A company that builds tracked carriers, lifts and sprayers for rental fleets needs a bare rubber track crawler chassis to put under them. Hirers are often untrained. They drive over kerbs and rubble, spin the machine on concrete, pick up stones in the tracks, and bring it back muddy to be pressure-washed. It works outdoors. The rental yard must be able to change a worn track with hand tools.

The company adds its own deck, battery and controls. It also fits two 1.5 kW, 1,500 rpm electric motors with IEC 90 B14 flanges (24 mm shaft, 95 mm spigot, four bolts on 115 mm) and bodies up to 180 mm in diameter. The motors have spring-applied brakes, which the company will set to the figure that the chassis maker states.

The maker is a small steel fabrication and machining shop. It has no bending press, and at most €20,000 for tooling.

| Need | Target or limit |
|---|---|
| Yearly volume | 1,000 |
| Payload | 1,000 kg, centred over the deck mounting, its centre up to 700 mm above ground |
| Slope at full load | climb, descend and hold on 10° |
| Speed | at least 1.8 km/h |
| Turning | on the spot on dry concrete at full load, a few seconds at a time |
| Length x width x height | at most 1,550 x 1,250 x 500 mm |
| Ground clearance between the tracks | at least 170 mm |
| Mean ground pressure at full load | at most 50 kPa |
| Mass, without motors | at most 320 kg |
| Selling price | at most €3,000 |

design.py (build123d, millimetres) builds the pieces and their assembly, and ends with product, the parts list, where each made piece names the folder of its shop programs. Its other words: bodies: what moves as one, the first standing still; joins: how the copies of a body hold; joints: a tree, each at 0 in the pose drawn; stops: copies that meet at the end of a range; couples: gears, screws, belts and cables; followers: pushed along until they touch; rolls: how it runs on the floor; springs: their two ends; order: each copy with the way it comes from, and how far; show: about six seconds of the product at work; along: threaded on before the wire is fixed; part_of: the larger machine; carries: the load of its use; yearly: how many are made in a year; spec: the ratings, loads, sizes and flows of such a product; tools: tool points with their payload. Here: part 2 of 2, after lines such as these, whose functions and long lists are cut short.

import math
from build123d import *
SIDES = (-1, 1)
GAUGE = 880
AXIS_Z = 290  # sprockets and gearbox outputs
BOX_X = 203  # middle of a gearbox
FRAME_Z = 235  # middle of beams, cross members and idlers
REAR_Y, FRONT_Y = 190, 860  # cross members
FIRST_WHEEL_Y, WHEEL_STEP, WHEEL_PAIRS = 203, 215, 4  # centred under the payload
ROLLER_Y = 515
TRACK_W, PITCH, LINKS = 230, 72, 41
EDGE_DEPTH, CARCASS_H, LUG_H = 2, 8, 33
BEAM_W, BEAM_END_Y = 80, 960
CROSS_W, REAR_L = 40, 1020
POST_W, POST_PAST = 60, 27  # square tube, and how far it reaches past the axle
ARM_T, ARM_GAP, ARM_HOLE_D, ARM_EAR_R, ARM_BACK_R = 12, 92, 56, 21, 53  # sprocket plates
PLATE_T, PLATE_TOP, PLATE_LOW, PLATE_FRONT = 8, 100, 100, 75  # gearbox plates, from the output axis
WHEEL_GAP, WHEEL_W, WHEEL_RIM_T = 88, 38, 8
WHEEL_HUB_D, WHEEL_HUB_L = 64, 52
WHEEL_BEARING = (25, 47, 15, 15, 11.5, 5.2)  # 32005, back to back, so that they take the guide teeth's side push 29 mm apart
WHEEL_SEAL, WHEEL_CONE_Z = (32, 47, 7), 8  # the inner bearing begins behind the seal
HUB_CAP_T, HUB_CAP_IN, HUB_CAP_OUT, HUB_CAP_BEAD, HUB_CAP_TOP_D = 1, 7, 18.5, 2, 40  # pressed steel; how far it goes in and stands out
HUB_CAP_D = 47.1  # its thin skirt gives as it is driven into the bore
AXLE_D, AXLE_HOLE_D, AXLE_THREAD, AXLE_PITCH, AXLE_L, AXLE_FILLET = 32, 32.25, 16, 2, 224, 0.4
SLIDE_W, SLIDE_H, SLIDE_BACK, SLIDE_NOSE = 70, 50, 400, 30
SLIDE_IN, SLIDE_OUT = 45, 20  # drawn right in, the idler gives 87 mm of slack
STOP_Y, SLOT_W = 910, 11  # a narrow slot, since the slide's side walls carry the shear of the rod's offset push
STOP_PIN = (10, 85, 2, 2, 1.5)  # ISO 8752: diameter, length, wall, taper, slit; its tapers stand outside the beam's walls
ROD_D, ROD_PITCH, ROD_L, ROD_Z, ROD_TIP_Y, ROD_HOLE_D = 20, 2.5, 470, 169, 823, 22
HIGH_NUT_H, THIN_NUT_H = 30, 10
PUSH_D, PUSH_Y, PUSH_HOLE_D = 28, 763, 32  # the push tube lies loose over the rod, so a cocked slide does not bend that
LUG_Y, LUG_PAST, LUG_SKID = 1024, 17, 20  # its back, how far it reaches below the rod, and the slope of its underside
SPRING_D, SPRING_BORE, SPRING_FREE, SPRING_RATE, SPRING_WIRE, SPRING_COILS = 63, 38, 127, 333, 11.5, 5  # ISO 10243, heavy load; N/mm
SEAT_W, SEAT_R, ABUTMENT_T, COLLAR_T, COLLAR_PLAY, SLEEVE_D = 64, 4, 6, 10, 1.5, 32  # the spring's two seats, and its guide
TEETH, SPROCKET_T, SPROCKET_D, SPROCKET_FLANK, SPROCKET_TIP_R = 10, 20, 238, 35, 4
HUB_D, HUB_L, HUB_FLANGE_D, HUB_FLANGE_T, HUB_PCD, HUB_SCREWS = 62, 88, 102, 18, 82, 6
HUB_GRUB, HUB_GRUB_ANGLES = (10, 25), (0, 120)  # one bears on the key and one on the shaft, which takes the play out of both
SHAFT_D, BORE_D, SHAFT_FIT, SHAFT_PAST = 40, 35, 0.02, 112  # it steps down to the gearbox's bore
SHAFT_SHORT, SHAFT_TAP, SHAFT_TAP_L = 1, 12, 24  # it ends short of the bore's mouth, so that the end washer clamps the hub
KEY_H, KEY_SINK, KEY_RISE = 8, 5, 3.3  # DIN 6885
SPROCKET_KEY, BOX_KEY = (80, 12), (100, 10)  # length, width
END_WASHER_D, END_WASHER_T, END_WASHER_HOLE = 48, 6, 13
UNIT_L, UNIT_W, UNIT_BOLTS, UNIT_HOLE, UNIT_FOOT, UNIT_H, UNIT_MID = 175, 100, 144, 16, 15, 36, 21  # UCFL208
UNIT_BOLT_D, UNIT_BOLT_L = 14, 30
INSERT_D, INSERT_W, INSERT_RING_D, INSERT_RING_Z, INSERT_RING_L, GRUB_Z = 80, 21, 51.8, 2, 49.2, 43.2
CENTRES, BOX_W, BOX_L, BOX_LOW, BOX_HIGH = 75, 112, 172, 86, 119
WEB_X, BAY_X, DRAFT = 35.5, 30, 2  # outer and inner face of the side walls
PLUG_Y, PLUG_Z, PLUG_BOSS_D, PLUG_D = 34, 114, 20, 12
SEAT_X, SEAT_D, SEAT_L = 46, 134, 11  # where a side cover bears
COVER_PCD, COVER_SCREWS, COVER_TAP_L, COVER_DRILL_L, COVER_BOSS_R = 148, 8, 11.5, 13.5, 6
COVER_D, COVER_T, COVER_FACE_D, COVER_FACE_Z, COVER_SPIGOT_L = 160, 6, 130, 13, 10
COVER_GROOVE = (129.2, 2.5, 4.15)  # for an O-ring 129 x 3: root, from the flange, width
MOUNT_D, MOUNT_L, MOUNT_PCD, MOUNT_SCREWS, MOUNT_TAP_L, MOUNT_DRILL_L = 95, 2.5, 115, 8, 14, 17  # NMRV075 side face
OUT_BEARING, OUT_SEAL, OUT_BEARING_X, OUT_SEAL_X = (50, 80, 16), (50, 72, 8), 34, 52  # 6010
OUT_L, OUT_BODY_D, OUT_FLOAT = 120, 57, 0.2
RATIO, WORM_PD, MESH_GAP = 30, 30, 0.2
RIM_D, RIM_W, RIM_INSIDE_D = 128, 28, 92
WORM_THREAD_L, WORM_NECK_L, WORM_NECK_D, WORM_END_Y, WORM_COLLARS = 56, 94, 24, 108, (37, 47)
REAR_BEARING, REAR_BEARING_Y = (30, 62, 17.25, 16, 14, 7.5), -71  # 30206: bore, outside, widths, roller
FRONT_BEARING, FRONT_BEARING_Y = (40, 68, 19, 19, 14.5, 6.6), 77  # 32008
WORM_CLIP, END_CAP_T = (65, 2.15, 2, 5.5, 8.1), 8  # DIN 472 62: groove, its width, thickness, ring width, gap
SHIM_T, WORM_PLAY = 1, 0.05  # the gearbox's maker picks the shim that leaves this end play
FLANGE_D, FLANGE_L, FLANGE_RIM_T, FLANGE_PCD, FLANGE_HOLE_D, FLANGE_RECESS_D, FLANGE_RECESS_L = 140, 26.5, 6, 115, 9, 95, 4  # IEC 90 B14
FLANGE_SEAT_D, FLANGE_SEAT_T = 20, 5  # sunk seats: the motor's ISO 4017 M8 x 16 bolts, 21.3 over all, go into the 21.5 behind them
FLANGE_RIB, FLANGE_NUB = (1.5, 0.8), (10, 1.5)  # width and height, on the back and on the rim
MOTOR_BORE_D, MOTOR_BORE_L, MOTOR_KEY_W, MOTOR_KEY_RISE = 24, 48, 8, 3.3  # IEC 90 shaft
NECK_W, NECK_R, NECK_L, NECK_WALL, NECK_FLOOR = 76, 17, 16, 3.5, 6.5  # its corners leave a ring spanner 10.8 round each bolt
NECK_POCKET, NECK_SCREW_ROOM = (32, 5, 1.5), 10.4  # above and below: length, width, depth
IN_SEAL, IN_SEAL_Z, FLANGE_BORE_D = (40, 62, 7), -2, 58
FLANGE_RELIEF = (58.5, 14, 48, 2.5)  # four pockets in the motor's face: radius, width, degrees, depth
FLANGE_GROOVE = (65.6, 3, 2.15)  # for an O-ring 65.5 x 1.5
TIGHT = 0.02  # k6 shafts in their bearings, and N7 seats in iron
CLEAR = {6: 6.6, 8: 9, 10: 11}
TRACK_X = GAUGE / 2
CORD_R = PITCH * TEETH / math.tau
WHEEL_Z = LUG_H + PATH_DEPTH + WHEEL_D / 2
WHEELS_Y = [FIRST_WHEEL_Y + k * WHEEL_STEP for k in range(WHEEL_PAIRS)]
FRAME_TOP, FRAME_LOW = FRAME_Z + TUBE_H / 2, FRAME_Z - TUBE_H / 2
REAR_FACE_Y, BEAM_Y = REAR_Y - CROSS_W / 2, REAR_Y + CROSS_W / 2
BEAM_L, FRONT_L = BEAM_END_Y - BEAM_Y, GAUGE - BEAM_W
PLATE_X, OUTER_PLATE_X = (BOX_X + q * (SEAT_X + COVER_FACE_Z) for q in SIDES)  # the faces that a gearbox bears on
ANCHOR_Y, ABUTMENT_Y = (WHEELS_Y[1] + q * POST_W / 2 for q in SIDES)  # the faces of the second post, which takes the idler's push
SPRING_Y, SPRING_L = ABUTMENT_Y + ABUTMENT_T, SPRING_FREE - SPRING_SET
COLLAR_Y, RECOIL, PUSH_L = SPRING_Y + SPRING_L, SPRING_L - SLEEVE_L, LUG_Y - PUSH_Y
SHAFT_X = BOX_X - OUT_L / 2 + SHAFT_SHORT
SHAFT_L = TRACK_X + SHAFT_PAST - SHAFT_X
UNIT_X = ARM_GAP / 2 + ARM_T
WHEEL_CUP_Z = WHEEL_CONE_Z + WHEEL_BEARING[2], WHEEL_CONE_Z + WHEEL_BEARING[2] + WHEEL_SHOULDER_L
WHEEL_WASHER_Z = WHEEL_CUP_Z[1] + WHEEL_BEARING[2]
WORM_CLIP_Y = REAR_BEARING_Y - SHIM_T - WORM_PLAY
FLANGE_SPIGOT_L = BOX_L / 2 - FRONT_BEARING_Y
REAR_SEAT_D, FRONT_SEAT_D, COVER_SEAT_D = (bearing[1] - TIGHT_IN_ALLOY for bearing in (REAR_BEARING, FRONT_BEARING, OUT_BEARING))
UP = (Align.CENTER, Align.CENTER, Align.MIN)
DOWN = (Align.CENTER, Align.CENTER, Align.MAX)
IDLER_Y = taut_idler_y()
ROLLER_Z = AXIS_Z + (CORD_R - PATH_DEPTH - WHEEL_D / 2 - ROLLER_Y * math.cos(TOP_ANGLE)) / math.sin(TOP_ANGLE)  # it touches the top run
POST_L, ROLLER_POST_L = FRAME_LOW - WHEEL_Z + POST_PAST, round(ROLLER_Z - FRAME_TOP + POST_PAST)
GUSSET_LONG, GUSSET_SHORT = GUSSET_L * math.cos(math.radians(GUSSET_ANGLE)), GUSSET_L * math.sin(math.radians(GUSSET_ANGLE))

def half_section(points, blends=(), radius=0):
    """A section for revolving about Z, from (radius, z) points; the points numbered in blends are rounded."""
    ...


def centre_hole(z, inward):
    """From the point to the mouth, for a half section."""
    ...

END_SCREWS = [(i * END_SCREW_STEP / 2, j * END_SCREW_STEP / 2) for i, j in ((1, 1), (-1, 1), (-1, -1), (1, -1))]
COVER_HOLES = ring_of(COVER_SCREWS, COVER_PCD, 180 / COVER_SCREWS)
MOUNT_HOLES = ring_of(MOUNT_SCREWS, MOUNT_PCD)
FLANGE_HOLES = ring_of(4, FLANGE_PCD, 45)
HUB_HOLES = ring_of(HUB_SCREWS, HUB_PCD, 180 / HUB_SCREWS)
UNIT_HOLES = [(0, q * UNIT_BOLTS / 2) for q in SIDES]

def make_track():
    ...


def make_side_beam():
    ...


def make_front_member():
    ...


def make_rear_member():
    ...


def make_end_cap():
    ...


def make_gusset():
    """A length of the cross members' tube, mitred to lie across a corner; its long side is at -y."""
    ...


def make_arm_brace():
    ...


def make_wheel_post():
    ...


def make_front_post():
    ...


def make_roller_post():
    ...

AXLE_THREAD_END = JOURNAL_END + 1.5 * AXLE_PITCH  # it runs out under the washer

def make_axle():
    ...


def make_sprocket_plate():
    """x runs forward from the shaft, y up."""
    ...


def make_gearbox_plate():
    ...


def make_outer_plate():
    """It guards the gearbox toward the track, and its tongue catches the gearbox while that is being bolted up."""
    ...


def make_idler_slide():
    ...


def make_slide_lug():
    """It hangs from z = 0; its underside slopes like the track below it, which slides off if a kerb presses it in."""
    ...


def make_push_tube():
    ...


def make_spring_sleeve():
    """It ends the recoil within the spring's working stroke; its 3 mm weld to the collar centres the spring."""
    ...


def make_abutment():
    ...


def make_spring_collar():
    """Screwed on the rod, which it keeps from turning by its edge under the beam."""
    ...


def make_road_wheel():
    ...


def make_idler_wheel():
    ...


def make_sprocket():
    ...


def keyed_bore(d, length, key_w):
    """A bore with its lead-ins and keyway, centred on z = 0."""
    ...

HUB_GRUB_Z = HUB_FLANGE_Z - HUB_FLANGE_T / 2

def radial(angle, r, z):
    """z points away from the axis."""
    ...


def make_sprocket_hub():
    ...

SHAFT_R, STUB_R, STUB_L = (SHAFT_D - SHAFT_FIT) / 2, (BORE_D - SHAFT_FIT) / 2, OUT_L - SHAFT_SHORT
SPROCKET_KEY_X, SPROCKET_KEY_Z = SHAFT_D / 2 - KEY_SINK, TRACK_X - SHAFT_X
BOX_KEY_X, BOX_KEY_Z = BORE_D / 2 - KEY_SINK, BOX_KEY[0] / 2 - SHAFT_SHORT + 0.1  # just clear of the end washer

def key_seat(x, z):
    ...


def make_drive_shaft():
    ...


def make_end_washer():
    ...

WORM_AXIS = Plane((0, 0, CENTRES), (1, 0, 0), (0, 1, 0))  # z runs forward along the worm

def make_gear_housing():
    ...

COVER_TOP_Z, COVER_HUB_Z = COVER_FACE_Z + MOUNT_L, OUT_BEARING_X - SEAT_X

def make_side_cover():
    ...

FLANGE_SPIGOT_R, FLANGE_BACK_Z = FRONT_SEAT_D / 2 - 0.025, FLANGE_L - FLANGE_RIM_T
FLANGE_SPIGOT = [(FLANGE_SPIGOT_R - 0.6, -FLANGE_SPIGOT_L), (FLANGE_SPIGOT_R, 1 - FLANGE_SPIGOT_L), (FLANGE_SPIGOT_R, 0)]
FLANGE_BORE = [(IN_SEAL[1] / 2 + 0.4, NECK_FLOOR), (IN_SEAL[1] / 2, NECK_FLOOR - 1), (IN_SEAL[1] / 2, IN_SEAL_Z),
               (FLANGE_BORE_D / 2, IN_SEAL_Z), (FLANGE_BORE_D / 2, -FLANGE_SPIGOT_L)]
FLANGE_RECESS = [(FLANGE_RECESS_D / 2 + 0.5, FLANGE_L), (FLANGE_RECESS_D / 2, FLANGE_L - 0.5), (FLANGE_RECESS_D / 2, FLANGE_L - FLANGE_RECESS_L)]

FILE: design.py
def flange_body():
    """The dished disc on its square neck, with a sunk seat for each motor bolt."""
    r = FLANGE_D / 2
    with BuildPart(mode=Mode.PRIVATE) as body:
        revolve(half_section([(0, NECK_L), (NECK_W / 2 - 1, NECK_L), (FLANGE_RECESS_D / 2 + 5, FLANGE_BACK_Z - 0.5), (r, FLANGE_BACK_Z), (r, FLANGE_L), (0, FLANGE_L)]), Axis.Z)
        with BuildSketch(Plane.YZ):
            Polygon((NECK_W / 2 - 1, NECK_L - FLANGE_RIB[1]), (FLANGE_RECESS_D / 2 + 5, FLANGE_BACK_Z - 0.5 - FLANGE_RIB[1]), (r - 1, FLANGE_BACK_Z - FLANGE_RIB[1]),
                    (r - 1, FLANGE_L - 1), (NECK_W / 2 - 1, FLANGE_L - 1), align=None)
            mirror(about=Plane.YZ)
        extrude(amount=FLANGE_RIB[0] / 2, both=True)
        with Locations((0, -r, FLANGE_BACK_Z + 1)):
            Box(FLANGE_NUB[0], 2 * FLANGE_NUB[1], FLANGE_RIM_T - 2, align=UP)
        with BuildSketch():
            RectangleRounded(NECK_W, NECK_W, NECK_R)
        extrude(amount=FLANGE_BACK_Z)
        with Locations(*[(0, q * NECK_W / 2, NECK_L / 2 + 1) for q in SIDES]):
            Box(NECK_POCKET[0], 2 * NECK_POCKET[2], NECK_POCKET[1], mode=Mode.SUBTRACT)
        with Locations(*[(x, y, FLANGE_L - FLANGE_SEAT_T) for x, y in FLANGE_HOLES]):
            Cylinder(FLANGE_SEAT_D / 2, FLANGE_L, align=DOWN, mode=Mode.SUBTRACT)
        with BuildSketch(Plane.XY.offset(NECK_FLOOR)):
            RectangleRounded(NECK_W - 2 * NECK_WALL, NECK_W - 2 * NECK_WALL, NECK_R - NECK_WALL)
            with Locations(*END_SCREWS):
                Circle(NECK_SCREW_ROOM / 2)
        extrude(amount=FLANGE_L, mode=Mode.SUBTRACT)
        radius, width, arc, depth = FLANGE_RELIEF
        with BuildSketch(Plane.XY.offset(FLANGE_L + 1).reverse()):
            for middle in range(0, 360, 90):
                SlotArc(Edge.make_circle(radius, start_angle=middle - arc / 2, end_angle=middle + arc / 2), width)
        extrude(amount=depth + 1, taper=3 * DRAFT, mode=Mode.SUBTRACT)
    return body.part


def make_input_flange():
    root, start, width = FLANGE_GROOVE
    with BuildPart() as flange:
        add(flange_body())
        revolve(half_section([(0, -FLANGE_SPIGOT_L), *FLANGE_SPIGOT, (0, 0)]), Axis.Z)
        revolve(half_section([(0, NECK_FLOOR), *FLANGE_BORE, (0, -FLANGE_SPIGOT_L)]), Axis.Z, mode=Mode.SUBTRACT)
        revolve(half_section([(0, FLANGE_L), *FLANGE_RECESS, (0, FLANGE_L - FLANGE_RECESS_L)]), Axis.Z, mode=Mode.SUBTRACT)
        with BuildSketch(Plane.XY.offset(-start)):
            Circle(NECK_W / 2)
            Circle(root / 2, mode=Mode.SUBTRACT)
        extrude(amount=-width, mode=Mode.SUBTRACT)
        with Locations(*END_SCREWS):
            Hole(CLEAR[6] / 2)
        with Locations(*FLANGE_HOLES):
            Hole(FLANGE_HOLE_D / 2)
    return flange.part


# ---------------------------------------------------------------- worm, wheel rim and output hub
WORM_REAR_Z, WORM_FRONT_Z = REAR_BEARING_Y + REAR_BEARING[2], FRONT_BEARING_Y - FRONT_BEARING[2]  # the two bearing shoulders
WORM_TAIL_Z = WORM_REAR_Z - REAR_BEARING[3]
WORM_REAR_R, WORM_FRONT_R = (REAR_BEARING[0] + TIGHT) / 2, (FRONT_BEARING[0] + TIGHT) / 2
WORM_OUTSIDE = [(WORM_REAR_R - 1, WORM_TAIL_Z), (WORM_REAR_R, WORM_TAIL_Z + 1), (WORM_REAR_R, WORM_REAR_Z),
                (WORM_COLLARS[0] / 2, WORM_REAR_Z), (WORM_COLLARS[0] / 2, -WORM_NECK_L / 2), (WORM_NECK_D / 2, -WORM_NECK_L / 2),
                (WORM_NECK_D / 2, -WORM_THREAD_L / 2), (WORM_PD / 2, -WORM_THREAD_L / 2), (WORM_PD / 2, WORM_THREAD_L / 2),
                (WORM_NECK_D / 2, WORM_THREAD_L / 2), (WORM_NECK_D / 2, WORM_NECK_L / 2), (WORM_COLLARS[1] / 2, WORM_NECK_L / 2),
                (WORM_COLLARS[1] / 2, WORM_FRONT_Z), (WORM_FRONT_R, WORM_FRONT_Z), (WORM_FRONT_R, WORM_END_Y - 4), (WORM_FRONT_R - 1.5, WORM_END_Y)]
MOTOR_BORE_Z = WORM_END_Y - MOTOR_BORE_L


def make_worm():
    """Case-hardened, with ground flanks; its thread is drawn as the pitch cylinder."""
    with BuildPart() as worm:
        revolve(half_section([*centre_hole(WORM_TAIL_Z, 1), *WORM_OUTSIDE, (MOTOR_BORE_D / 2 + 1, WORM_END_Y),
                              (MOTOR_BORE_D / 2, WORM_END_Y - 1), (MOTOR_BORE_D / 2, MOTOR_BORE_Z), (0, MOTOR_BORE_Z)]), Axis.Z)
        with Locations((0, 0, MOTOR_BORE_Z)):
            Box(MOTOR_BORE_D / 2 + MOTOR_KEY_RISE, MOTOR_KEY_W, MOTOR_BORE_L, align=(Align.MIN, Align.CENTER, Align.MIN), mode=Mode.SUBTRACT)
    return worm.part


def make_wheel_rim():
    """Tin bronze, cast onto the hub; its throat wraps the worm, and the teeth in it are drawn as their pitch face."""
    with BuildPart() as rim:
        Cylinder(RIM_D / 2, RIM_W)
        Hole(RIM_INSIDE_D / 2)
        Torus(CENTRES, WORM_PD / 2 + MESH_GAP, mode=Mode.SUBTRACT)
    return rim.part


OUT_JOURNAL_R, OUT_SHOULDER_Z = (OUT_BEARING[0] + TIGHT) / 2, OUT_BEARING_X - OUT_FLOAT / 2
OUT_END = [(RIM_INSIDE_D / 2, RIM_W / 2 - 2), (OUT_BODY_D / 2, RIM_W / 2), (OUT_BODY_D / 2, OUT_SHOULDER_Z), (OUT_JOURNAL_R, OUT_SHOULDER_Z),
           (OUT_JOURNAL_R, OUT_L / 2 - 1.5), (OUT_JOURNAL_R - 0.7, OUT_L / 2), (0, OUT_L / 2)]


def make_output_hub():
    with BuildPart() as hub:
        revolve(half_section([*[(r, -z) for r, z in OUT_END[::-1]], *OUT_END]), Axis.Z)
        add(keyed_bore(BORE_D, OUT_L, BOX_KEY[1]), mode=Mode.SUBTRACT)
    return hub.part


# ---------------------------------------------------------------- bought parts
HEXAGON = {8: (13, 5.3), 12: (18, 7.5), 14: (21, 8.8), 16: (24, 10), 20: (30, 12.5)}  # across flats, bolt head
SOCKET_HEAD = {6: (10, 5), 10: (16, 8)}  # head, key
LOCK_NUT = {16: (14.8, 19.6), 20: (18, 24)}  # hexagon, over all
WASHER = {14: (15, 28, 2.5), 16: (17, 30, 3), 20: (21, 37, 3)}
GRUB = (8, 6)
RING_EDGE = 0.5  # the rounded corners of bearing rings


def hexagon(d, height):
    flats = HEXAGON[d][0]
    edge = 0.062 * flats
    with BuildPart(mode=Mode.PRIVATE) as part:
        with BuildSketch():
            RegularPolygon(flats / 2, 6, major_radius=False)
        extrude(amount=height)
        revolve(half_section([(0, 0), (flats / 2, 0), (0.58 * flats, edge), (0.58 * flats, height - edge), (flats / 2, height), (0, height)]), Axis.Z, mode=Mode.INTERSECT)
    return part.part


def make_bolt(d, length):
    with BuildPart() as bolt:
        Cylinder(d / 2, length, align=DOWN)
        chamfer(bolt.edges().group_by(Axis.Z)[0], 0.6)
        add(hexagon(d, HEXAGON[d][1]))
    return bolt.part


def make_cap_screw(d, length):
    head, key = SOCKET_HEAD[d]
    with BuildPart() as screw:
        revolve(half_section([(0, -length), (d / 2 - 0.6, -length), (d / 2, 0.6 - length), (d / 2, 0), (head / 2, 0), (head / 2, 0.9 * d), (0.45 * head, d), (0, d)]), Axis.Z)
        with BuildSketch(Plane.XY.offset(d)):
            RegularPolygon(key / 2, 6, major_radius=False)
        extrude(amount=-0.55 * d, mode=Mode.SUBTRACT)
    return screw.part


def make_grub_screw(d, length):
    with BuildPart() as screw:
        Cylinder(d / 2, length, align=DOWN)
        chamfer(screw.edges().group_by(Axis.Z)[0], 0.6)
        with BuildSketch():
            RegularPolygon(d / 4, 6, major_radius=False)
        extrude(amount=-0.39 * length, mode=Mode.SUBTRACT)
    return screw.part


def make_nut(d, height):
    with BuildPart() as nut:
        add(hexagon(d, height))
        Hole(d / 2)
    return nut.part


def make_lock_nut(d):
    height, over_all = LOCK_NUT[d]
    with BuildPart() as nut:
        add(hexagon(d, height))
        with Locations((0, 0, height)):
            Cone(0.47 * HEXAGON[d][0], 0.4 * HEXAGON[d][0], over_all - height, align=UP)
        Hole(d / 2)
    return nut.part


def make_ring(bore, outside, thickness):
    with BuildPart() as ring:
        Cylinder(outside / 2, thickness, align=UP)
        Hole(bore / 2)
    return ring.part


def make_tension_rod():
    with BuildPart() as rod:
        Cylinder(ROD_D / 2, ROD_L, align=DOWN)
        chamfer(rod.edges().group_by(Axis.Z)[0], 0.6)
    return rod.part


def make_recoil_spring():
    """Rectangular wire with closed, ground ends, at its fitted length."""
    lead, r = (SPRING_L - SPRING_WIRE) / SPRING_COILS, (SPRING_D + SPRING_BORE) / 4
    gap = half_section([(SPRING_BORE / 2 - 1, 0), (SPRING_D / 2 + 1, 0), (SPRING_D / 2 + 1, lead - SPRING_WIRE), (SPRING_BORE / 2 - 1, lead - SPRING_WIRE)])
    turn = Solid.sweep(gap.face(), Wire(Edge.make_helix(lead, lead, r)), is_frenet=True)
    with BuildPart() as spring:
        Cylinder(SPRING_D / 2, SPRING_L, rotation=(0, 0, 45), align=UP)
        Hole(SPRING_BORE / 2)
        for k in range(SPRING_COILS):
            with Locations((0, 0, (k - 0.5) * lead + SPRING_WIRE)):
                add(turn, mode=Mode.SUBTRACT)
    return spring.part


def make_spring_pin(d, length, wall, taper, slit):
    with BuildPart() as pin:
        Cylinder(d / 2, length, align=DOWN)
        chamfer(pin.edges().filter_by(GeomType.CIRCLE), taper, wall / 2)
        Hole(d / 2 - wall)
        Box(slit, d, length, align=(Align.CENTER, Align.MAX, Align.MAX), mode=Mode.SUBTRACT)
    return pin.part


def make_key(length, width):
    with BuildPart() as key:
        with BuildSketch():
            SlotOverall(length, width)
        extrude(amount=KEY_H)
        chamfer(key.edges().filter_by(Plane.XY), 0.5)
    return key.part


def ball_race_r(bore, outside):
    return (bore + 0.32 * (outside - bore)) / 2


def make_inner_ring(bore, outside, width):
    with BuildPart() as ring:
        Cylinder(ball_race_r(bore, outside), width, align=UP)
        Hole(bore / 2)
        chamfer(ring.edges().filter_by(GeomType.CIRCLE).group_by(SortBy.RADIUS)[0], RING_EDGE)
    return ring.part


def make_outer_ring(bore, outside, width):
    """With the balls and seals, which lie a little deep."""
    race, land, r = ball_race_r(bore, outside) + 0.05, (outside - 0.3 * (outside - bore)) / 2, outside / 2
    with BuildPart() as ring:
        revolve(half_section([(race, 0.3), (land, 0.3), (land, 0), (r, 0), (r, width), (land, width), (land, width - 0.3), (race, width - 0.3)]), Axis.Z)
        chamfer(ring.edges().filter_by(GeomType.CIRCLE).group_by(SortBy.RADIUS)[-1], RING_EDGE)
    return ring.part


CUP_SLOPE = 0.25  # raceways of the taper roller bearings


def cup_r(bore, outside, roller):
    return (bore + outside) / 4 + 0.2 * roller


def make_bearing_cup(bore, outside, over_all, cone_w, cup_w, roller):
    r = cup_r(bore, outside, roller)
    with BuildPart() as cup:
        revolve(half_section([(r, 0), (outside / 2, 0), (outside / 2, cup_w), (r + CUP_SLOPE * cup_w, cup_w)]), Axis.Z)
        chamfer(cup.edges().filter_by(GeomType.CIRCLE).group_by(SortBy.RADIUS)[-1], RING_EDGE)
    return cup.part


def make_bearing_cone(bore, outside, over_all, cone_w, cup_w, roller):
    low, high = over_all - 0.87 * cone_w, over_all - 0.19 * cone_w
    small, large = (cup_r(bore, outside, roller) + CUP_SLOPE * z - 0.04 for z in (low, high))
    with BuildPart() as cone:  # rollers and cage are drawn as one ring
        revolve(half_section([(bore / 2, over_all - cone_w), (small - 0.8 * roller, over_all - cone_w), (small - 0.8 * roller, low), (small, low), (large, high),
                              (large - 0.7 * roller, high + 1), (large - 0.7 * roller, over_all), (bore / 2, over_all)]), Axis.Z)
        chamfer(cone.edges().filter_by(GeomType.CIRCLE).group_by(SortBy.RADIUS)[0], RING_EDGE)
    return cone.part


def make_hub_cap():
    """Its bead stops on the hub's face, at z = 0."""
    r, top, t = HUB_CAP_D / 2, HUB_CAP_TOP_D / 2, HUB_CAP_T
    with BuildPart() as cap:
        revolve(half_section([(r - t, -HUB_CAP_IN), (r - t / 2, -HUB_CAP_IN), (r, t - HUB_CAP_IN), (r, 0), (r + HUB_CAP_BEAD, 0), (r + HUB_CAP_BEAD, 2 * t), (r, 2 * t),
                              (top, HUB_CAP_OUT), (0, HUB_CAP_OUT), (0, HUB_CAP_OUT - t), (top - t, HUB_CAP_OUT - t), (r - t, 2 * t)], (7, 10), 4), Axis.Z)
    return cap.part


def make_circlip(groove, slot, thickness, width, gap):
    with BuildPart() as clip:
        with BuildSketch():
            Circle(groove / 2)
            with Locations((0, -0.2 * width)):
                Circle(groove / 2 - 0.8 * width, mode=Mode.SUBTRACT)
            with GridLocations(gap + 6, 0, 2, 1):
                with Locations((0, 3.3 - groove / 2 + gap**2 / groove)):
                    Circle(3)
                    Circle(1.25, mode=Mode.SUBTRACT)
            Rectangle(gap, groove, align=(Align.CENTER, Align.MAX), mode=Mode.SUBTRACT)
            Circle(groove / 2, mode=Mode.INTERSECT)
        extrude(amount=thickness)
    return clip.part


def make_shaft_seal(bore, outside, width, dust_lip=False):
    """The open side with the lip faces the oil, at +z."""
    r, room = bore / 2, (outside - bore) / 2
    case = [(0.93, 0), (1, 0.1), (1, 0.9), (0.93, 1), (0.75, 1), (0.72, 0.28)]
    lip = [(0.3, 0.28), (0.3, 0.56), (0.4, 0.66), (0.3, 0.95), (0.23, 0.95), (0, 0.72), (0.2, 0.28), *[(0.02, 0.08)] * dust_lip, (0.22, 0)]
    with BuildPart() as seal:
        revolve(half_section([*[(r + a * room, b * width) for a, b in case], *[(r + a * width, b * width) for a, b in lip]]), Axis.Z)
    return seal.part


def make_bore_cap():
    with BuildPart() as cap:
        Cylinder(REAR_SEAT_D / 2, END_CAP_T, align=UP)  # as pressed in: its rubber coat is 0.3 over size when free
        chamfer(cap.edges().filter_by(GeomType.CIRCLE), 0.5)
        with Locations((0, 0, 2)):
            Cylinder(REAR_SEAT_D / 2 - 2.5, END_CAP_T, align=UP, mode=Mode.SUBTRACT)
    return cap.part


def make_o_ring(bore, cord):
    with BuildPart() as ring:
        Torus((bore + cord) / 2, cord / 2)
    return ring.part


def make_oil_plug():
    r = PLUG_D / 2
    with BuildPart() as plug:
        revolve(half_section([(0, -12), (r - 1, -12), (r, -11), (r, -2.25), (r - 1.2, -2.25), (r - 1.2, 0), (8.5, 0), (8.5, 2.5), (8, 3), (0, 3)]), Axis.Z)
        with BuildSketch(Plane.XY.offset(3)):
            RegularPolygon(3, 6, major_radius=False)
        extrude(amount=-7, mode=Mode.SUBTRACT)
    return plug.part


def make_unit_housing():
    with BuildPart() as housing:
        with BuildSketch():
            Circle(UNIT_W / 2)
            with GridLocations(UNIT_BOLTS, 0, 2, 1):
                Circle((UNIT_L - UNIT_BOLTS) / 2)
            make_hull()
        extrude(amount=UNIT_FOOT)
        with Locations((0, 0, UNIT_FOOT)):
            Cone(UNIT_W / 2 - 2, 0.46 * UNIT_W, UNIT_H - UNIT_FOOT, align=UP)
        with Locations(Pos(0, 0, (UNIT_FOOT + UNIT_H) / 2) * Rot(0, 0, -50) * Rot(0, 90, 0)):  # grease nipple
            Cylinder(3.5, UNIT_W / 2 + 4, align=UP)
            Cylinder(2.2, UNIT_W / 2 + 8, align=UP)
        Hole(INSERT_D / 2)
        with GridLocations(UNIT_BOLTS, 0, 2, 1):
            Hole(UNIT_HOLE / 2)
        with Locations((0, 0, UNIT_MID)):  # the insert's outer ring
            Cylinder(INSERT_D / 2, INSERT_W)
        Hole(INSERT_RING_D / 2 + 0.05)
    return housing.part


GRUB_ANGLES = (-120, 120)


def grub_place(angle):
    return radial(angle, SHAFT_R + GRUB[1], GRUB_Z)


def make_unit_ring():
    with BuildPart() as ring:
        with Locations((0, 0, INSERT_RING_Z)):
            Cylinder(INSERT_RING_D / 2, INSERT_RING_L, align=UP)
        Hole(SHAFT_D / 2)
        with Locations(*map(grub_place, GRUB_ANGLES)):
            Cylinder(GRUB[0] / 2, GRUB[1] + 2, align=DOWN, mode=Mode.SUBTRACT)
    return ring.part


# ---------------------------------------------------------------- places
def across(x, y, z, way):
    """z points along the product's x, that way; x points up."""
    return Plane((x, y, z), (0, 0, 1), (way, 0, 0)).location


def forward(x, y, z, way=1):
    return Plane((x, y, z), (1, 0, 0), (0, way, 0)).location


def upright(x, thickness):
    """A plate whose x runs forward from the output axis, centred on the product's x."""
    return Plane((x - thickness / 2, 0, AXIS_Z), (0, 1, 0), (1, 0, 0)).location


def corner(x, y, long_way, short_way):
    """A gusset in the corner at x, y, with its long and its short leg along those ways."""
    long_end, short_end = Vector(x, y, FRAME_Z) + Vector(long_way) * GUSSET_LONG, Vector(x, y, FRAME_Z) + Vector(short_way) * GUSSET_SHORT
    return Plane((long_end + short_end) / 2, short_end - long_end, Vector(long_way).cross(Vector(short_way))).location * Pos(0, CROSS_W / 2)


SMALL_AXLES = [*[(y, WHEEL_Z) for y in WHEELS_Y], (ROLLER_Y, ROLLER_Z)]
AXLES = [*SMALL_AXLES, (IDLER_Y, FRAME_Z)]
FLIP = Rot(180, 0, 0)


def wheel_places(axles):
    """For each side and axle the inboard wheel, then the outboard one."""
    return [across(s * (TRACK_X + q * WHEEL_GAP / 2), y, z, s * q) for s in SIDES for y, z in axles for q in SIDES]


if __name__ == "__main__":
    wheels = wheel_places(AXLES)
    sprockets = [across(s * TRACK_X, 0, AXIS_Z, s) for s in SIDES]
    shafts = [across(s * SHAFT_X, 0, AXIS_Z, s) for s in SIDES]
    units = [across(s * (TRACK_X + q * UNIT_X), 0, AXIS_Z, s * q) for s in SIDES for q in SIDES]
    boxes = [Pos(s * BOX_X, 0, AXIS_Z) for s in SIDES]
    outputs = [box * across(0, 0, 0, 1) for box in boxes]
    covers = [box * across(q * SEAT_X, 0, 0, q) for box in boxes for q in SIDES]
    worms = [box * WORM_AXIS.location for box in boxes]
    flanges = [worm * Pos(0, 0, BOX_L / 2) for worm in worms]
    unit_bolts = [unit * Pos(q * UNIT_BOLTS / 2, 0) for unit in units for q in SIDES]
    wheel_bearings = [place * Pos(0, 0, z) * turn for place in wheels for z, turn in zip(WHEEL_CUP_Z, (FLIP, Location()))]
    out_bearings = [cover * Pos(0, 0, COVER_HUB_Z) for cover in covers]
    rear_bearings = [worm * Pos(0, 0, REAR_BEARING_Y) for worm in worms]
    front_bearings = [worm * Pos(0, 0, FRONT_BEARING_Y) * FLIP for worm in worms]
    end_washers = [shaft * FLIP * Pos(0, 0, SHAFT_SHORT) for shaft in shafts]
    hub_grubs = [radial(angle, r + HUB_GRUB[1], HUB_GRUB_Z) for angle, r in zip(HUB_GRUB_ANGLES, (SPROCKET_KEY_X + KEY_H, SHAFT_R))]

    def on_rods(y, way=1):
        return [forward(s * TRACK_X, y, ROD_Z, way) for s in SIDES]

    def put(piece, places):
        return [piece.located(place) for place in places]

    assembly = Compound(children=[
        Pos(0, REAR_Y, FRAME_Z) * make_rear_member(),  # Rear member-1
        Pos(0, FRONT_Y, FRAME_Z) * make_front_member(),  # Front member-1
        *put(make_side_beam(), [Pos(s * TRACK_X, BEAM_Y, FRAME_Z) for s in SIDES]),  # Side beam
        *put(make_end_cap(), [across(s * REAR_L / 2, REAR_Y, FRAME_Z, s) for s in SIDES]),  # End cap
        *put(make_gusset(), [corner(s * (PLATE_X - PLATE_T), REAR_FACE_Y, (0, -1, 0), (-s, 0, 0)) for s in SIDES]
             + [corner(s * FRONT_L / 2, FRONT_Y - CROSS_W / 2, (-s, 0, 0), (0, -1, 0)) for s in SIDES]),  # Gusset
        *put(make_arm_brace(), [Pos(s * (TRACK_X - UNIT_X - POST_W / 2), REAR_FACE_Y, FRAME_Z) for s in SIDES]),  # Arm brace
        *put(make_sprocket_plate(), [upright(s * (TRACK_X + q * (ARM_GAP + ARM_T) / 2), ARM_T) for s in SIDES for q in SIDES]),  # Sprocket plate
        *put(make_gearbox_plate(), [upright(s * (PLATE_X - PLATE_T / 2), PLATE_T) for s in SIDES]),  # Gearbox plate
        *put(make_outer_plate(), [upright(s * (OUTER_PLATE_X + PLATE_T / 2), PLATE_T) for s in SIDES]),  # Outer plate
        *put(make_wheel_post(), [Pos(s * TRACK_X, y, FRAME_LOW - POST_L) for s in SIDES for y in WHEELS_Y[:-1]]),  # Wheel post
        *put(make_front_post(), [Pos(s * TRACK_X, WHEELS_Y[-1], FRAME_LOW - POST_L) for s in SIDES]),  # Front post
        *put(make_roller_post(), [Pos(s * TRACK_X, ROLLER_Y, FRAME_TOP) for s in SIDES]),  # Roller post
        *put(make_axle(), [across(s * TRACK_X, y, z, s) for s in SIDES for y, z in AXLES]),  # Axle
        *put(make_abutment(), on_rods(SPRING_Y, -1)),  # Abutment
        *put(make_idler_slide(), [Pos(s * TRACK_X, IDLER_Y, FRAME_Z) for s in SIDES]),  # Idler slide
        *put(make_slide_lug(), [Pos(s * TRACK_X, LUG_Y, FRAME_Z - SLIDE_H / 2) for s in SIDES]),  # Slide lug
        *put(make_push_tube(), on_rods(PUSH_Y)),  # Push tube
        *put(make_tension_rod(), on_rods(ROD_TIP_Y)),  # Tension rod
        *put(make_nut(ROD_D, HIGH_NUT_H), on_rods(PUSH_Y, -1)),  # Tension nut
        *put(make_nut(ROD_D, THIN_NUT_H), on_rods(PUSH_Y - HIGH_NUT_H, -1)),  # Lock nut
        *put(make_nut(ROD_D, THIN_NUT_H), on_rods(COLLAR_Y + COLLAR_T)),  # Rod jam nut
        *put(make_spring_collar(), on_rods(COLLAR_Y + COLLAR_T, -1)),  # Spring collar
        *put(make_recoil_spring(), on_rods(SPRING_Y)),  # Recoil spring
        *put(make_spring_sleeve(), on_rods(COLLAR_Y, -1)),  # Spring sleeve
        *put(make_ring(*WASHER[ROD_D]), on_rods(ANCHOR_Y, -1)),  # Preload washer
        *put(make_lock_nut(ROD_D), on_rods(ANCHOR_Y - WASHER[ROD_D][2], -1)),  # Preload nut
        *put(make_spring_pin(*STOP_PIN), [across(s * (TRACK_X + STOP_PIN[1] / 2), STOP_Y, FRAME_Z, s) for s in SIDES]),  # Stop pin
        *put(make_road_wheel(), wheel_places(SMALL_AXLES)),  # Road wheel
        *put(make_idler_wheel(), wheel_places(AXLES[-1:])),  # Idler wheel
        *put(make_bearing_cone(*WHEEL_BEARING), wheel_bearings),  # Wheel bearing inner
        *put(make_bearing_cup(*WHEEL_BEARING), wheel_bearings),  # Wheel bearing outer
        *put(make_shaft_seal(*WHEEL_SEAL, dust_lip=True), wheels),  # Wheel seal

        *put(make_ring(*WASHER[AXLE_THREAD]), [place * Pos(0, 0, WHEEL_WASHER_Z) for place in wheels]),  # Axle washer
        *put(make_lock_nut(AXLE_THREAD), [place * Pos(0, 0, WHEEL_WASHER_Z + WASHER[AXLE_THREAD][2]) for place in wheels]),  # Axle nut
        *put(make_hub_cap(), [place * Pos(0, 0, WHEEL_HUB_L) for place in wheels]),  # Hub cap
        *put(make_sprocket(), sprockets),  # Sprocket
        *put(make_sprocket_hub(), sprockets),  # Sprocket hub
        *put(make_cap_screw(10, 35), [place * Pos(x, y, -SPROCKET_T / 2) * FLIP for place in sprockets for x, y in HUB_HOLES]),  # Sprocket screw
        *put(make_grub_screw(*HUB_GRUB), [place * grub for place in sprockets for grub in hub_grubs]),  # Hub set screw
        *put(make_drive_shaft(), shafts),  # Drive shaft
        *put(make_key(*SPROCKET_KEY), [place * key_seat(SPROCKET_KEY_X, SPROCKET_KEY_Z).location for place in shafts]),  # Sprocket key
        *put(make_key(*BOX_KEY), [place * key_seat(BOX_KEY_X, BOX_KEY_Z).location for place in shafts]),  # Gearbox key
        *put(make_end_washer(), end_washers),  # End washer
        *put(make_bolt(SHAFT_TAP, 25), [place * Pos(0, 0, END_WASHER_T) for place in end_washers]),  # End bolt
        *put(make_unit_housing(), units),  # Bearing unit housing
        *put(make_unit_ring(), units),  # Bearing unit ring
        *put(make_grub_screw(*GRUB), [unit * grub_place(angle) for unit in units for angle in GRUB_ANGLES]),  # Grub screw
        *put(make_ring(*WASHER[UNIT_BOLT_D]), [place * Pos(0, 0, UNIT_FOOT) for place in unit_bolts]),  # Unit washer
        *put(make_bolt(UNIT_BOLT_D, UNIT_BOLT_L), [place * Pos(0, 0, UNIT_FOOT + WASHER[UNIT_BOLT_D][2]) for place in unit_bolts]),  # Unit bolt
        *put(make_gear_housing(), boxes),  # Gear housing
        *put(make_side_cover(), covers),  # Side cover
        *put(make_input_flange(), flanges),  # Input flange
        *put(make_worm(), [worm * Rot(0, 0, 90) for worm in worms]),  # Worm
        *put(make_wheel_rim(), outputs),  # Wheel rim
        *put(make_output_hub(), outputs),  # Output hub
        *put(make_inner_ring(*OUT_BEARING), out_bearings),  # Output bearing inner
        *put(make_outer_ring(*OUT_BEARING), out_bearings),  # Output bearing outer
        *put(make_shaft_seal(*OUT_SEAL), [cover * Pos(0, 0, OUT_SEAL_X - SEAT_X + OUT_SEAL[2]) * FLIP for cover in covers]),  # Output seal
        *put(make_o_ring(129, 3), [cover * Pos(0, 0, -COVER_GROOVE[1] - COVER_GROOVE[2] / 2) for cover in covers]),  # Cover O-ring
        *put(make_cap_screw(6, 16), [cover * Pos(x, y, COVER_T) for cover in covers for x, y in COVER_HOLES]),  # Cover screw
        *put(make_bearing_cup(*REAR_BEARING), rear_bearings),  # Rear bearing cup
        *put(make_bearing_cone(*REAR_BEARING), rear_bearings),  # Rear bearing cone
        *put(make_bearing_cup(*FRONT_BEARING), front_bearings),  # Front bearing cup
        *put(make_bearing_cone(*FRONT_BEARING), front_bearings),  # Front bearing cone
        *put(make_ring(50, REAR_BEARING[1] - 0.2, SHIM_T), [worm * Pos(0, 0, REAR_BEARING_Y - SHIM_T) for worm in worms]),  # Worm shim
        *put(make_circlip(*WORM_CLIP), [worm * Pos(0, 0, WORM_CLIP_Y - WORM_CLIP[2]) for worm in worms]),  # Worm circlip
        *put(make_bore_cap(), [worm * Pos(0, 0, -BOX_L / 2) for worm in worms]),  # Bore cap
        *put(make_shaft_seal(*IN_SEAL), [flange * Pos(0, 0, IN_SEAL_Z + IN_SEAL[2]) * FLIP for flange in flanges]),  # Input seal
        *put(make_o_ring(65.5, 1.5), [flange * Pos(0, 0, -FLANGE_GROOVE[1] - FLANGE_GROOVE[2] / 2) for flange in flanges]),  # Flange O-ring
        *put(make_cap_screw(6, 16), [flange * Pos(x, y, NECK_FLOOR) for flange in flanges for x, y in END_SCREWS]),  # Flange screw
        *put(make_ring(12.2, 15.5, 1.5), [box * Pos(0, PLUG_Y, PLUG_Z) for box in boxes]),  # Plug ring
        *put(make_oil_plug(), [box * Pos(0, PLUG_Y, PLUG_Z + 1.5) for box in boxes]),  # Oil plug
        *put(make_bolt(8, 20), [cover * Pos(x, y, COVER_FACE_Z + PLATE_T) for cover in covers for x, y in MOUNT_HOLES]),  # Mounting bolt
        *put(make_track(), [Pos(s * TRACK_X, 0, 0) for s in SIDES]),  # Track
    ])


# ---------------------------------------------------------------- the product
NAMES = ("left", "right")
MOTOR_NM, RATED_NM, PEAK_NM, PAYLOAD_KG = 9.55, 218, 410, 1000  # 1.5 kW at 1,500 rpm; that through 30:1 at 76%; the gearbox's limit
IDLER_PUSH_N = 12700
BLACK, CAST, STEEL = "#17181a paint", "aluminium", "bright steel"
X, Y, Z = (1, 0, 0), (0, 1, 0), (0, 0, 1)


def made(name, material, finish=BLACK, **more):
    return {name: {"folder": name.lower().replace(" ", "_"), "material": material, "finish": finish, **more}}


def bought(name, what, **more):
    return {name: {"bought": what, **more}}


def thread(d, pitch, start, end, male=False):
    return {"male": male, "d": d, "pitch": pitch, "from": list(start), "to": list(end)}


def each(name, group, count=1):
    """The copies of a piece in one group of count: one side, one gearbox, one cover or one wheel."""
    return [f"{name}-{group * count + k + 1}" for k in range(count)]


def one(name, k):
    return f"{name}-{k + 1}"


def step(copies, way=None, travel=0, sign=1, **more):
    move = {"from": [sign * v for v in way], "travel": travel} if way else {}
    return {"put": [copies] if isinstance(copies, str) else list(copies), **move, **more}


UNIT = "UCFL208 two-bolt flange bearing"
RACE = {"material": "bearing steel 100Cr6", "finish": "ground steel"}
SEAL = {"material": "rubber NBR", "finish": "black rubber"}
PIN = {"material": "spring steel", "finish": "oiled spring steel"}
ALLOY = {"material": "aluminium A380", "finish": CAST}
SCREW = {"material": "bolt steel 23MnB4", "finish": "blackened steel"}
TAPER = "taper roller bearing 32005, 25 x 47 x 15"

# A catalogue reducer of 9 kg with a ground worm and a throated wheel, 230 N m rated. It comes set, filled for life with
# 0.55 litre of synthetic grade 320 oil (counted with the housing) and plugged, as is usual up to size 090.
GEARBOX = "worm gearbox NMRV075, 30:1, IEC 90 B14 input, hollow output"
GEARBOX_PARTS = {  # copies in one gearbox, grams of each, and the rest of the entry
    "Gear housing": (1, 2500, ALLOY),
    "Side cover": (2, 420, {**ALLOY, "threads": [thread(8, 1.25, (x, y, COVER_FACE_Z), (x, y, COVER_FACE_Z - MOUNT_TAP_L)) for x, y in MOUNT_HOLES]}),
    "Input flange": (1, 230, ALLOY),
    "Worm": (1, 1050, {"material": "case-hardening steel 16MnCr5", "finish": "ground steel"}),
    "Wheel rim": (1, 1330, {"material": "phosphor bronze", "finish": "bronze"}),
    "Output hub": (1, 1850, {"material": "ductile iron", "finish": "ground steel"}),
    "Output bearing inner": (2, 95, RACE), "Output bearing outer": (2, 165, RACE),  # 6010
    "Rear bearing cup": (1, 76, RACE), "Rear bearing cone": (1, 154, RACE),  # 30206
    "Front bearing cup": (1, 89, RACE), "Front bearing cone": (1, 181, RACE),  # 32008
    "Worm shim": (1, 8, PIN), "Worm circlip": (1, 12, PIN),
    "Output seal": (2, 37, SEAL), "Input seal": (1, 27, SEAL), "Bore cap": (1, 35, SEAL), "Cover O-ring": (2, 4, SEAL), "Flange O-ring": (1, 1, SEAL),
    "Cover screw": (2 * COVER_SCREWS, 6, SCREW), "Flange screw": (len(END_SCREWS), 6, SCREW),
    "Plug ring": (1, 1, {"material": "copper", "finish": "copper"}), "Oil plug": (1, 13, {"material": "mild steel S235", "finish": "zinc steel"}),
}
pieces = {
    **{k: v for name in ("Rear member", "Front member", "Side beam", "End cap", "Gusset", "Arm brace", "Gearbox plate", "Outer plate", "Wheel post", "Front post",
                         "Roller post", "Abutment", "Slide lug", "Push tube", "Spring sleeve", "End washer")
       for k, v in made(name, "mild steel S235").items()},
    **made("Sprocket plate", "mild steel S235", threads=[thread(UNIT_BOLT_D, 2, (x, y, 0), (x, y, ARM_T)) for x, y in UNIT_HOLES]),
    **made("Spring collar", "mild steel S235", threads=[thread(ROD_D, ROD_PITCH, (0, 0, 0), (0, 0, COLLAR_T))]),
    **made("Idler slide", "structural steel S355"),
    **made("Axle", "structural steel S355",
           threads=[thread(AXLE_THREAD, AXLE_PITCH, (0, 0, q * AXLE_THREAD_END), (0, 0, q * AXLE_L / 2), male=True) for q in SIDES]),
    **made("Road wheel", "cast iron"),
    **made("Idler wheel", "cast iron"),
    **made("Sprocket", "wear steel 450 HB"),
    **made("Sprocket hub", "steel C45"),
    **made("Drive shaft", "alloy steel 42CrMo4", "blackened steel"),
    **{name: {"bought": GEARBOX, "grams": grams, **more} for name, (_, grams, more) in GEARBOX_PARTS.items()},
    **bought("Track", f"rubber track {TRACK_W} x {PITCH} x {LINKS}, with forged cores and steel cords", material="rubber NR", finish="#1b1c1e rubber", grams=1230 * LINKS),
    **bought("Tension rod", f"ROD M{ROD_D}x{ROD_L}"),  # class 8.8
    **bought("Rod jam nut", "ISO4035 M20"),
    **bought("Tension nut", "high hexagon nut DIN 6330 M20, class 10", material="steel C45", finish="blackened steel", grams=108,
             threads=[thread(ROD_D, ROD_PITCH, (0, 0, 0), (0, 0, HIGH_NUT_H))]),  # its domed end is drawn flat
    **bought("Lock nut", "ISO4035 M20"),
    **bought("Recoil spring", f"compression die spring ISO 10243 {SPRING_D} x {SPRING_BORE} x {SPRING_FREE}, heavy load, free length {SPRING_FREE} mm, {SPRING_RATE} N/mm",
             material="spring steel", finish=BLACK, grams=1070),  # painted over with the frame's black
    **bought("Preload washer", "ISO7089 M20"),
    **bought("Preload nut", "ISO7040 M20"),
    **bought("Stop pin", "slotted spring pin ISO 8752 10 x 85, heavy duty, 70 kN", grams=31, **PIN),
    **bought("Wheel bearing inner", TAPER, grams=74, **RACE),  # packed with grease, which seal and cap keep in
    **bought("Wheel bearing outer", TAPER, grams=36, **RACE),
    **bought("Wheel seal", "rotary shaft seal 32 x 47 x 7, type AS, nbr", grams=15, **SEAL),
    **bought("Hub cap", "pressed steel grease cap for a hub bore of 47", material="steel DC01", finish=BLACK, grams=43),
    **bought("Axle washer", "ISO7089 M16", finish="blackened steel"),
    **bought("Axle nut", "ISO7040 M16", finish="blackened steel"),  # run up, then backed off to 0.05 of end play
    **bought("Sprocket screw", "ISO4762 M10x35", finish="blackened steel"),
    **bought("Hub set screw", "ISO4026 M10x25"),
    **bought("Sprocket key", "parallel key DIN6885 A 12 x 8 x 80, steel C45", material="steel C45", finish=STEEL, grams=58),
    **bought("Gearbox key", "parallel key DIN6885 A 10 x 8 x 100, steel C45", material="steel C45", finish=STEEL, grams=61),
    **bought("End bolt", "ISO4017 M12x25", finish="blackened steel"),
    **bought("Bearing unit housing", UNIT, material="cast iron", finish=BLACK, grams=1320),
    **bought("Bearing unit ring", UNIT, grams=275, **{**RACE, "finish": "blackened steel"},
             threads=[thread(GRUB[0], 1.25, *[(grub_place(a) * Pos(0, 0, -z)).position for z in (0.5, GRUB[1])]) for a in GRUB_ANGLES]),
    **bought("Grub screw", "ISO4026 M8x6"),
    **bought("Unit bolt", f"ISO4017 M{UNIT_BOLT_D}x{UNIT_BOLT_L}", finish="blackened steel"),
    **bought("Unit washer", "ISO7089 M14", finish="blackened steel"),
    **bought("Mounting bolt", "ISO4017 M8x20", finish="blackened steel"),
}

bodies, joins, joints, couples, stops, followers, springs = {"frame": ["Rear member-1"]}, [], [], [], [], [], []
welding, fitting, wheel_builds, wheel_fits, drive_line = [step("Rear member-1")], [], [], [], []

for n, (side, s) in enumerate(zip(NAMES, SIDES)):
    beam, slide, lug, push_tube, rod, abutment = (one(name, n) for name in ("Side beam", "Idler slide", "Slide lug", "Push tube", "Tension rod", "Abutment"))
    posts = [*each("Wheel post", n, WHEEL_PAIRS - 1), one("Front post", n), one("Roller post", n)]
    axles, arms = each("Axle", n, len(AXLES)), each("Sprocket plate", n, 2)
    plate, brace, end_cap = (one(name, n) for name in ("Gearbox plate", "Arm brace", "End cap"))

    # MAG fillet welds of 4 mm, in a jig whose mandrel holds gearbox plate and sprocket plates in line; the beads are not drawn
    seams = [*zip(axles, [*posts, slide]), *[(p, beam) for p in (*posts, abutment, "Rear member-1", "Front member-1", one("Gusset", 2 + n))],
             *[(p, "Rear member-1") for p in (*arms, plate, brace, end_cap, one("Gusset", n))],
             (abutment, posts[1]), (brace, arms[0]), (one("Gusset", n), plate), (one("Gusset", 2 + n), "Front member-1"), (lug, slide), (push_tube, lug),
             (posts[0], "Rear member-1")]
    joins += [[a, b, "weld"] for a, b in seams]
    welding += [{"group": f"{side} side frame", "steps": [step(beam), step(posts[:-1], Z, 40, -1), step(abutment, Y, 40),
                                                          step(posts[-1], Z, 40), step(axles[:-1], X, 180, s)]},
                step(f"@{side} side frame", Y, 60),
                *([step("Front member-1", Z, 120)] if n else []),
                step([*arms, plate], Y, 80, -1), step([brace, one("Gusset", n)], Z, 200), step(end_cap, X, 30, s)]

    # tensioner: the nut runs along the rod and pushes the slide out, and the track holds the slide against it; the lock nut is backed off first.
    # The rod stands on its preloaded spring, and gives way with nut, slide and idler when a stone gets into the track.
    nut, lock_nut, jam_nut, collar, spring, sleeve, preload_washer, preload_nut = (one(name, n) for name in (
        "Tension nut", "Lock nut", "Rod jam nut", "Spring collar", "Recoil spring", "Spring sleeve", "Preload washer", "Preload nut"))
    bodies[f"{side} slide"] = [slide, lug, push_tube, axles[-1]]
    bodies[f"{side} rod"] = [rod, collar, jam_nut, sleeve, preload_washer, preload_nut]
    bodies[f"{side} tension nut"], bodies[f"{side} lock nut"] = [nut], [lock_nut]
    turns = [-360 * SLIDE_IN / ROD_PITCH, 360 * SLIDE_OUT / ROD_PITCH]
    on_rod = {"type": "screw", "on": f"{side} rod", "at": [s * TRACK_X, PUSH_Y, ROD_Z], "axis": Y, "pitch": ROD_PITCH, "range": turns}
    joints += [{"name": f"{side} recoil", "type": "slide", "on": "frame", "moves": f"{side} rod", "at": [s * TRACK_X, ABUTMENT_Y, ROD_Z], "axis": Y, "range": [-RECOIL, 0]},
               {"name": f"{side} tension slide", "type": "slide", "on": "frame", "moves": f"{side} slide", "at": [s * TRACK_X, BEAM_END_Y, FRAME_Z], "axis": Y,
                "range": [-SLIDE_IN, SLIDE_OUT]},
               {"name": f"{side} lock nut", "moves": f"{side} lock nut", **on_rod, "after": {f"{side} tension nut": turns[1]}},
               {"name": f"{side} tension nut", "moves": f"{side} tension nut", **on_rod, "after": {f"{side} lock nut": turns[0]}}]
    followers.append({"joint": f"{side} tension slide", "between": [push_tube, nut], "toward": -1})
    springs.append({"copy": spring, "from": ["frame", [s * TRACK_X, SPRING_Y, ROD_Z]], "to": [f"{side} rod", [s * TRACK_X, COLLAR_Y, ROD_Z]]})
    stops += [*[{"joint": f"{side} tension slide", "at": at, "between": [slide, one("Stop pin", n)]} for at in (-SLIDE_IN, SLIDE_OUT)],
              {"joint": f"{side} recoil", "at": -RECOIL, "between": [sleeve, abutment]}, {"joint": f"{side} recoil", "at": 0, "between": [preload_washer, posts[1]]}]
    joins += [[one("Stop pin", n), beam, "press"], [sleeve, collar, "weld"]]
    fitting += [{"group": f"{side} slide", "steps": [step(slide), step(axles[-1], X, 180, s), step(lug, Z, 40, -1), step(push_tube, Y, 40, -1)]},
                step(f"@{side} slide", Y, SLIDE_BACK - 100),
                step(one("Stop pin", n), X, STOP_PIN[1] + 10, s),
                {"group": f"{side} spring", "steps": [step(collar), step(sleeve, Y, 20, -1), step(spring, Y, SPRING_L, -1), step(jam_nut, Y, 20)]},
                step(f"@{side} spring", Z, 100, -1),  # it goes in at its free length; the preload nut then draws it together
                step(nut, Z, 80, -1), step(lock_nut, Z, 80, -1), step(rod, Y, ROD_TIP_Y - REAR_FACE_Y, -1), step(preload_washer, Y, 50, -1), step(preload_nut, Y, 50, -1)]

    # gearbox: the outer plate is bolted to it on the bench, and only the welded plate ties it to the frame
    worm, rim = one("Worm", n), one("Wheel rim", n)
    inner_bolts, outer_bolts = (each("Mounting bolt", 2 * n + k, MOUNT_SCREWS) for k in (1 - n, n))
    drive_line += [
        {"group": f"{side} gearbox", "steps": [step([copy for name, (count, *_) in GEARBOX_PARTS.items() for copy in each(name, n, count)]),
                                               step(one("Outer plate", n), X, 20, s), step(outer_bolts, X, 30, s)]},
        step(f"@{side} gearbox", path=[[s * 15, 0, 0], [0, 0, 260]]), step(inner_bolts, X, 30, -s)]

    # sprocket shaft: the units stay loose in their 2 mm of bolt play until the shaft has lined them up with the gearbox,
    # and all set screws until the end bolt has drawn the shaft home and the sprocket runs in line with the wheels
    sprocket, hub, shaft, track = (one(name, n) for name in ("Sprocket", "Sprocket hub", "Drive shaft", "Track"))
    unit_rings, unit_housings = each("Bearing unit ring", n, 2), each("Bearing unit housing", n, 2)
    bodies[f"{side} worm"] = [worm, one("Front bearing cone", n), one("Rear bearing cone", n)]
    bodies[f"{side} drive"] = [shaft, sprocket, hub, rim, *each("Output bearing inner", n, 2), *unit_rings, *each("Grub screw", n, 4), *each("Hub set screw", n, 2),
                               *each("Sprocket screw", n, HUB_SCREWS), *[one(name, n) for name in ("Output hub", "Sprocket key", "Gearbox key", "End washer", "End bolt")]]
    joints += [{"name": f"{side} worm", "type": "hinge", "on": "frame", "moves": f"{side} worm", "at": [s * BOX_X, 0, AXIS_Z + CENTRES], "axis": [0, -1, 0]},
               {"name": f"{side} sprocket", "type": "hinge", "on": "frame", "moves": f"{side} drive", "at": [s * TRACK_X, 0, AXIS_Z], "axis": [-1, 0, 0]}]
    couples.append({"follows": f"{side} sprocket", "drive": f"{side} worm", "ratio": 1 / RATIO, "between": [rim, worm], "unit": True})
    inner_unit, outer_unit = ([step([unit_housings[k], unit_rings[k]], X, 70, s * q), *[step(each(name, 2 * n + k, 2), X, 40, s * q) for name in ("Unit washer", "Unit bolt")]]
                              for k, q in enumerate(SIDES))
    fitting += inner_unit
    drive_line += [
        {"group": f"{side} sprocket", "steps": [step(hub), step(sprocket, X, 60, -s), step(each("Sprocket screw", n, HUB_SCREWS), X, 50, -s)]},
        {"group": f"{side} shaft", "steps": [step(shaft), step(one("Sprocket key", n), Z, 20)]},
        step(f"@{side} sprocket", Y, 200, -1), step(f"@{side} shaft", X, SHAFT_L + 10, s), *outer_unit,
        step(one("Gearbox key", n), X, BOX_KEY[0] + 20, -s), step(one("End washer", n), X, 20, -s), step(one("End bolt", n), X, 40, -s),
        *[step(one("Grub screw", 4 * n + 2 * k + j), (0, -s * q * math.sin(a), math.cos(a)), 20)
          for k, q in enumerate(SIDES) for j, a in enumerate(map(math.radians, GRUB_ANGLES))],
        *[step(one("Hub set screw", 2 * n + j), (0, -s * math.sin(a), math.cos(a)), 40) for j, a in enumerate(map(math.radians, HUB_GRUB_ANGLES))]]

    # wheels
    for k, (y, z) in enumerate(AXLES):
        idler = k == len(SMALL_AXLES)
        for j, q in enumerate(SIDES):
            w, way = 2 * (n * len(AXLES) + k) + j, s * q
            kind = "idler" if idler else "top roller" if k == WHEEL_PAIRS else f"road wheel {k + 1}"
            name = f"{side} {kind} {('inner', 'outer')[j]}"
            copy = one("Idler wheel", 2 * n + j) if idler else one("Road wheel", 2 * (n * len(SMALL_AXLES) + k) + j)
            cones, cups = each("Wheel bearing inner", w, 2), each("Wheel bearing outer", w, 2)
            seal, washer, axle_nut, cap = (one(part, w) for part in ("Wheel seal", "Axle washer", "Axle nut", "Hub cap"))
            carrier = f"{side} slide" if idler else "frame"
            bodies[name] = [copy, *cups, seal, cap]
            bodies[carrier] += [*cones, washer, axle_nut]
            joins += [[part, copy, "press"] for part in (*cups, seal, cap)]
            joints.append({"name": name, "type": "hinge", "on": carrier, "moves": name, "at": [s * (TRACK_X + q * WHEEL_GAP / 2), y, z], "axis": [-1, 0, 0]})
            couples.append({"follows": name, "drive": f"{side} sprocket", "between": [copy, sprocket], "belt": track})
            wheel_builds.append({"group": name, "steps": [step(copy), *[step(pair, X, 50, way * end) for pair, end in zip(zip(cones, cups), SIDES)], step(seal, X, 20, -way)]})
            wheel_fits.append((q, way, f"@{name}", washer, axle_nut, cap))


def fit_wheels(q):
    """All inboard (-1) or all outboard wheels, each with its washer, nut and cap."""
    return [step(copies, X, 80, way) for way in SIDES for copies in zip(*[fit[2:] for fit in wheel_fits if fit[:2] == (q, way)])]


# Every screw without a lock nut goes in with medium-strength thread locker.
# A track goes on and comes off with its idler drawn in and the outboard wheels off, so that the guide teeth need not climb them.
order = [*welding, step(each("Gusset", 1, 2), Z, 120), *fitting, *wheel_builds, *fit_wheels(-1), *drive_line,
         *[step(one("Track", n), in_place="wound") for n in range(2)],  # the endless band is hooked over the sprocket and worked round the wheels from the side
         *fit_wheels(1)]


def travel(left, right, seconds):
    """Each track is run on to so many pitches from its start."""
    return {"move": {"left worm": left * 360 * RATIO / TEETH, "right worm": right * 360 * RATIO / TEETH, "roll": (left + right) / 2 * PITCH},
            "seconds": seconds, "steady": True}


# The worms do not lock, so the motors must have brakes of 6 N m: weaker ones let it run on downhill, much stronger ones tip it and overload the gearboxes.
product = {
    "name": "Rubber track crawler chassis",
    "yearly": 1000,
    "part_of": "tracked carrier, whose builder adds two 1.5 kW IEC 90 B14 motors with spring-applied brakes of 6 N m and bodies of 180 mm at most, their controllers and the battery",
    "pieces": pieces,
    "bodies": bodies,
    "joins": joins,
    "joints": joints,
    "couples": couples,
    "stops": stops,
    "followers": followers,
    "springs": springs,
    "order": order,
    "rolls": {"along": Y, "wheels": []},
    "carries": [{"on": ["Front member-1", "Rear member-1"], "newtons": round(PAYLOAD_KG * 9.81)}],
    "tools": [{"on": "Front member-1", "at": [0, (REAR_Y + FRONT_Y) / 2, FRAME_TOP], "payload_kg": PAYLOAD_KG}],  # both cross members share it
    "show": [travel(15, 15, 1.8), travel(10, 20, 1), travel(15, 15, 1), travel(0, 0, 1.8)],
    "spec": {"grams": 260000,
             "size": [GAUGE + TRACK_W, None, AXIS_Z + CORD_R + LUG_H],
             "mates": [[one("Input flange", n), f"PCD {FLANGE_PCD}"] for n in range(2)],
             "loads": [*[{"joint": f"{side} sprocket", "newton_metres": PEAK_NM} for side in NAMES],
                       *[{"on": one("Axle", (n + 1) * len(AXLES) - 1), "newtons": IDLER_PUSH_N, "way": [0, -1, 0]} for n in range(2)]],
             "work": [{"drive": f"{side} worm", "by": "motor", "out": f"{side} sprocket", "travel": 360 / RATIO, "newtons": 1000 * RATED_NM, "rated": 1000 * MOTOR_NM}
                      for side in NAMES]},
}
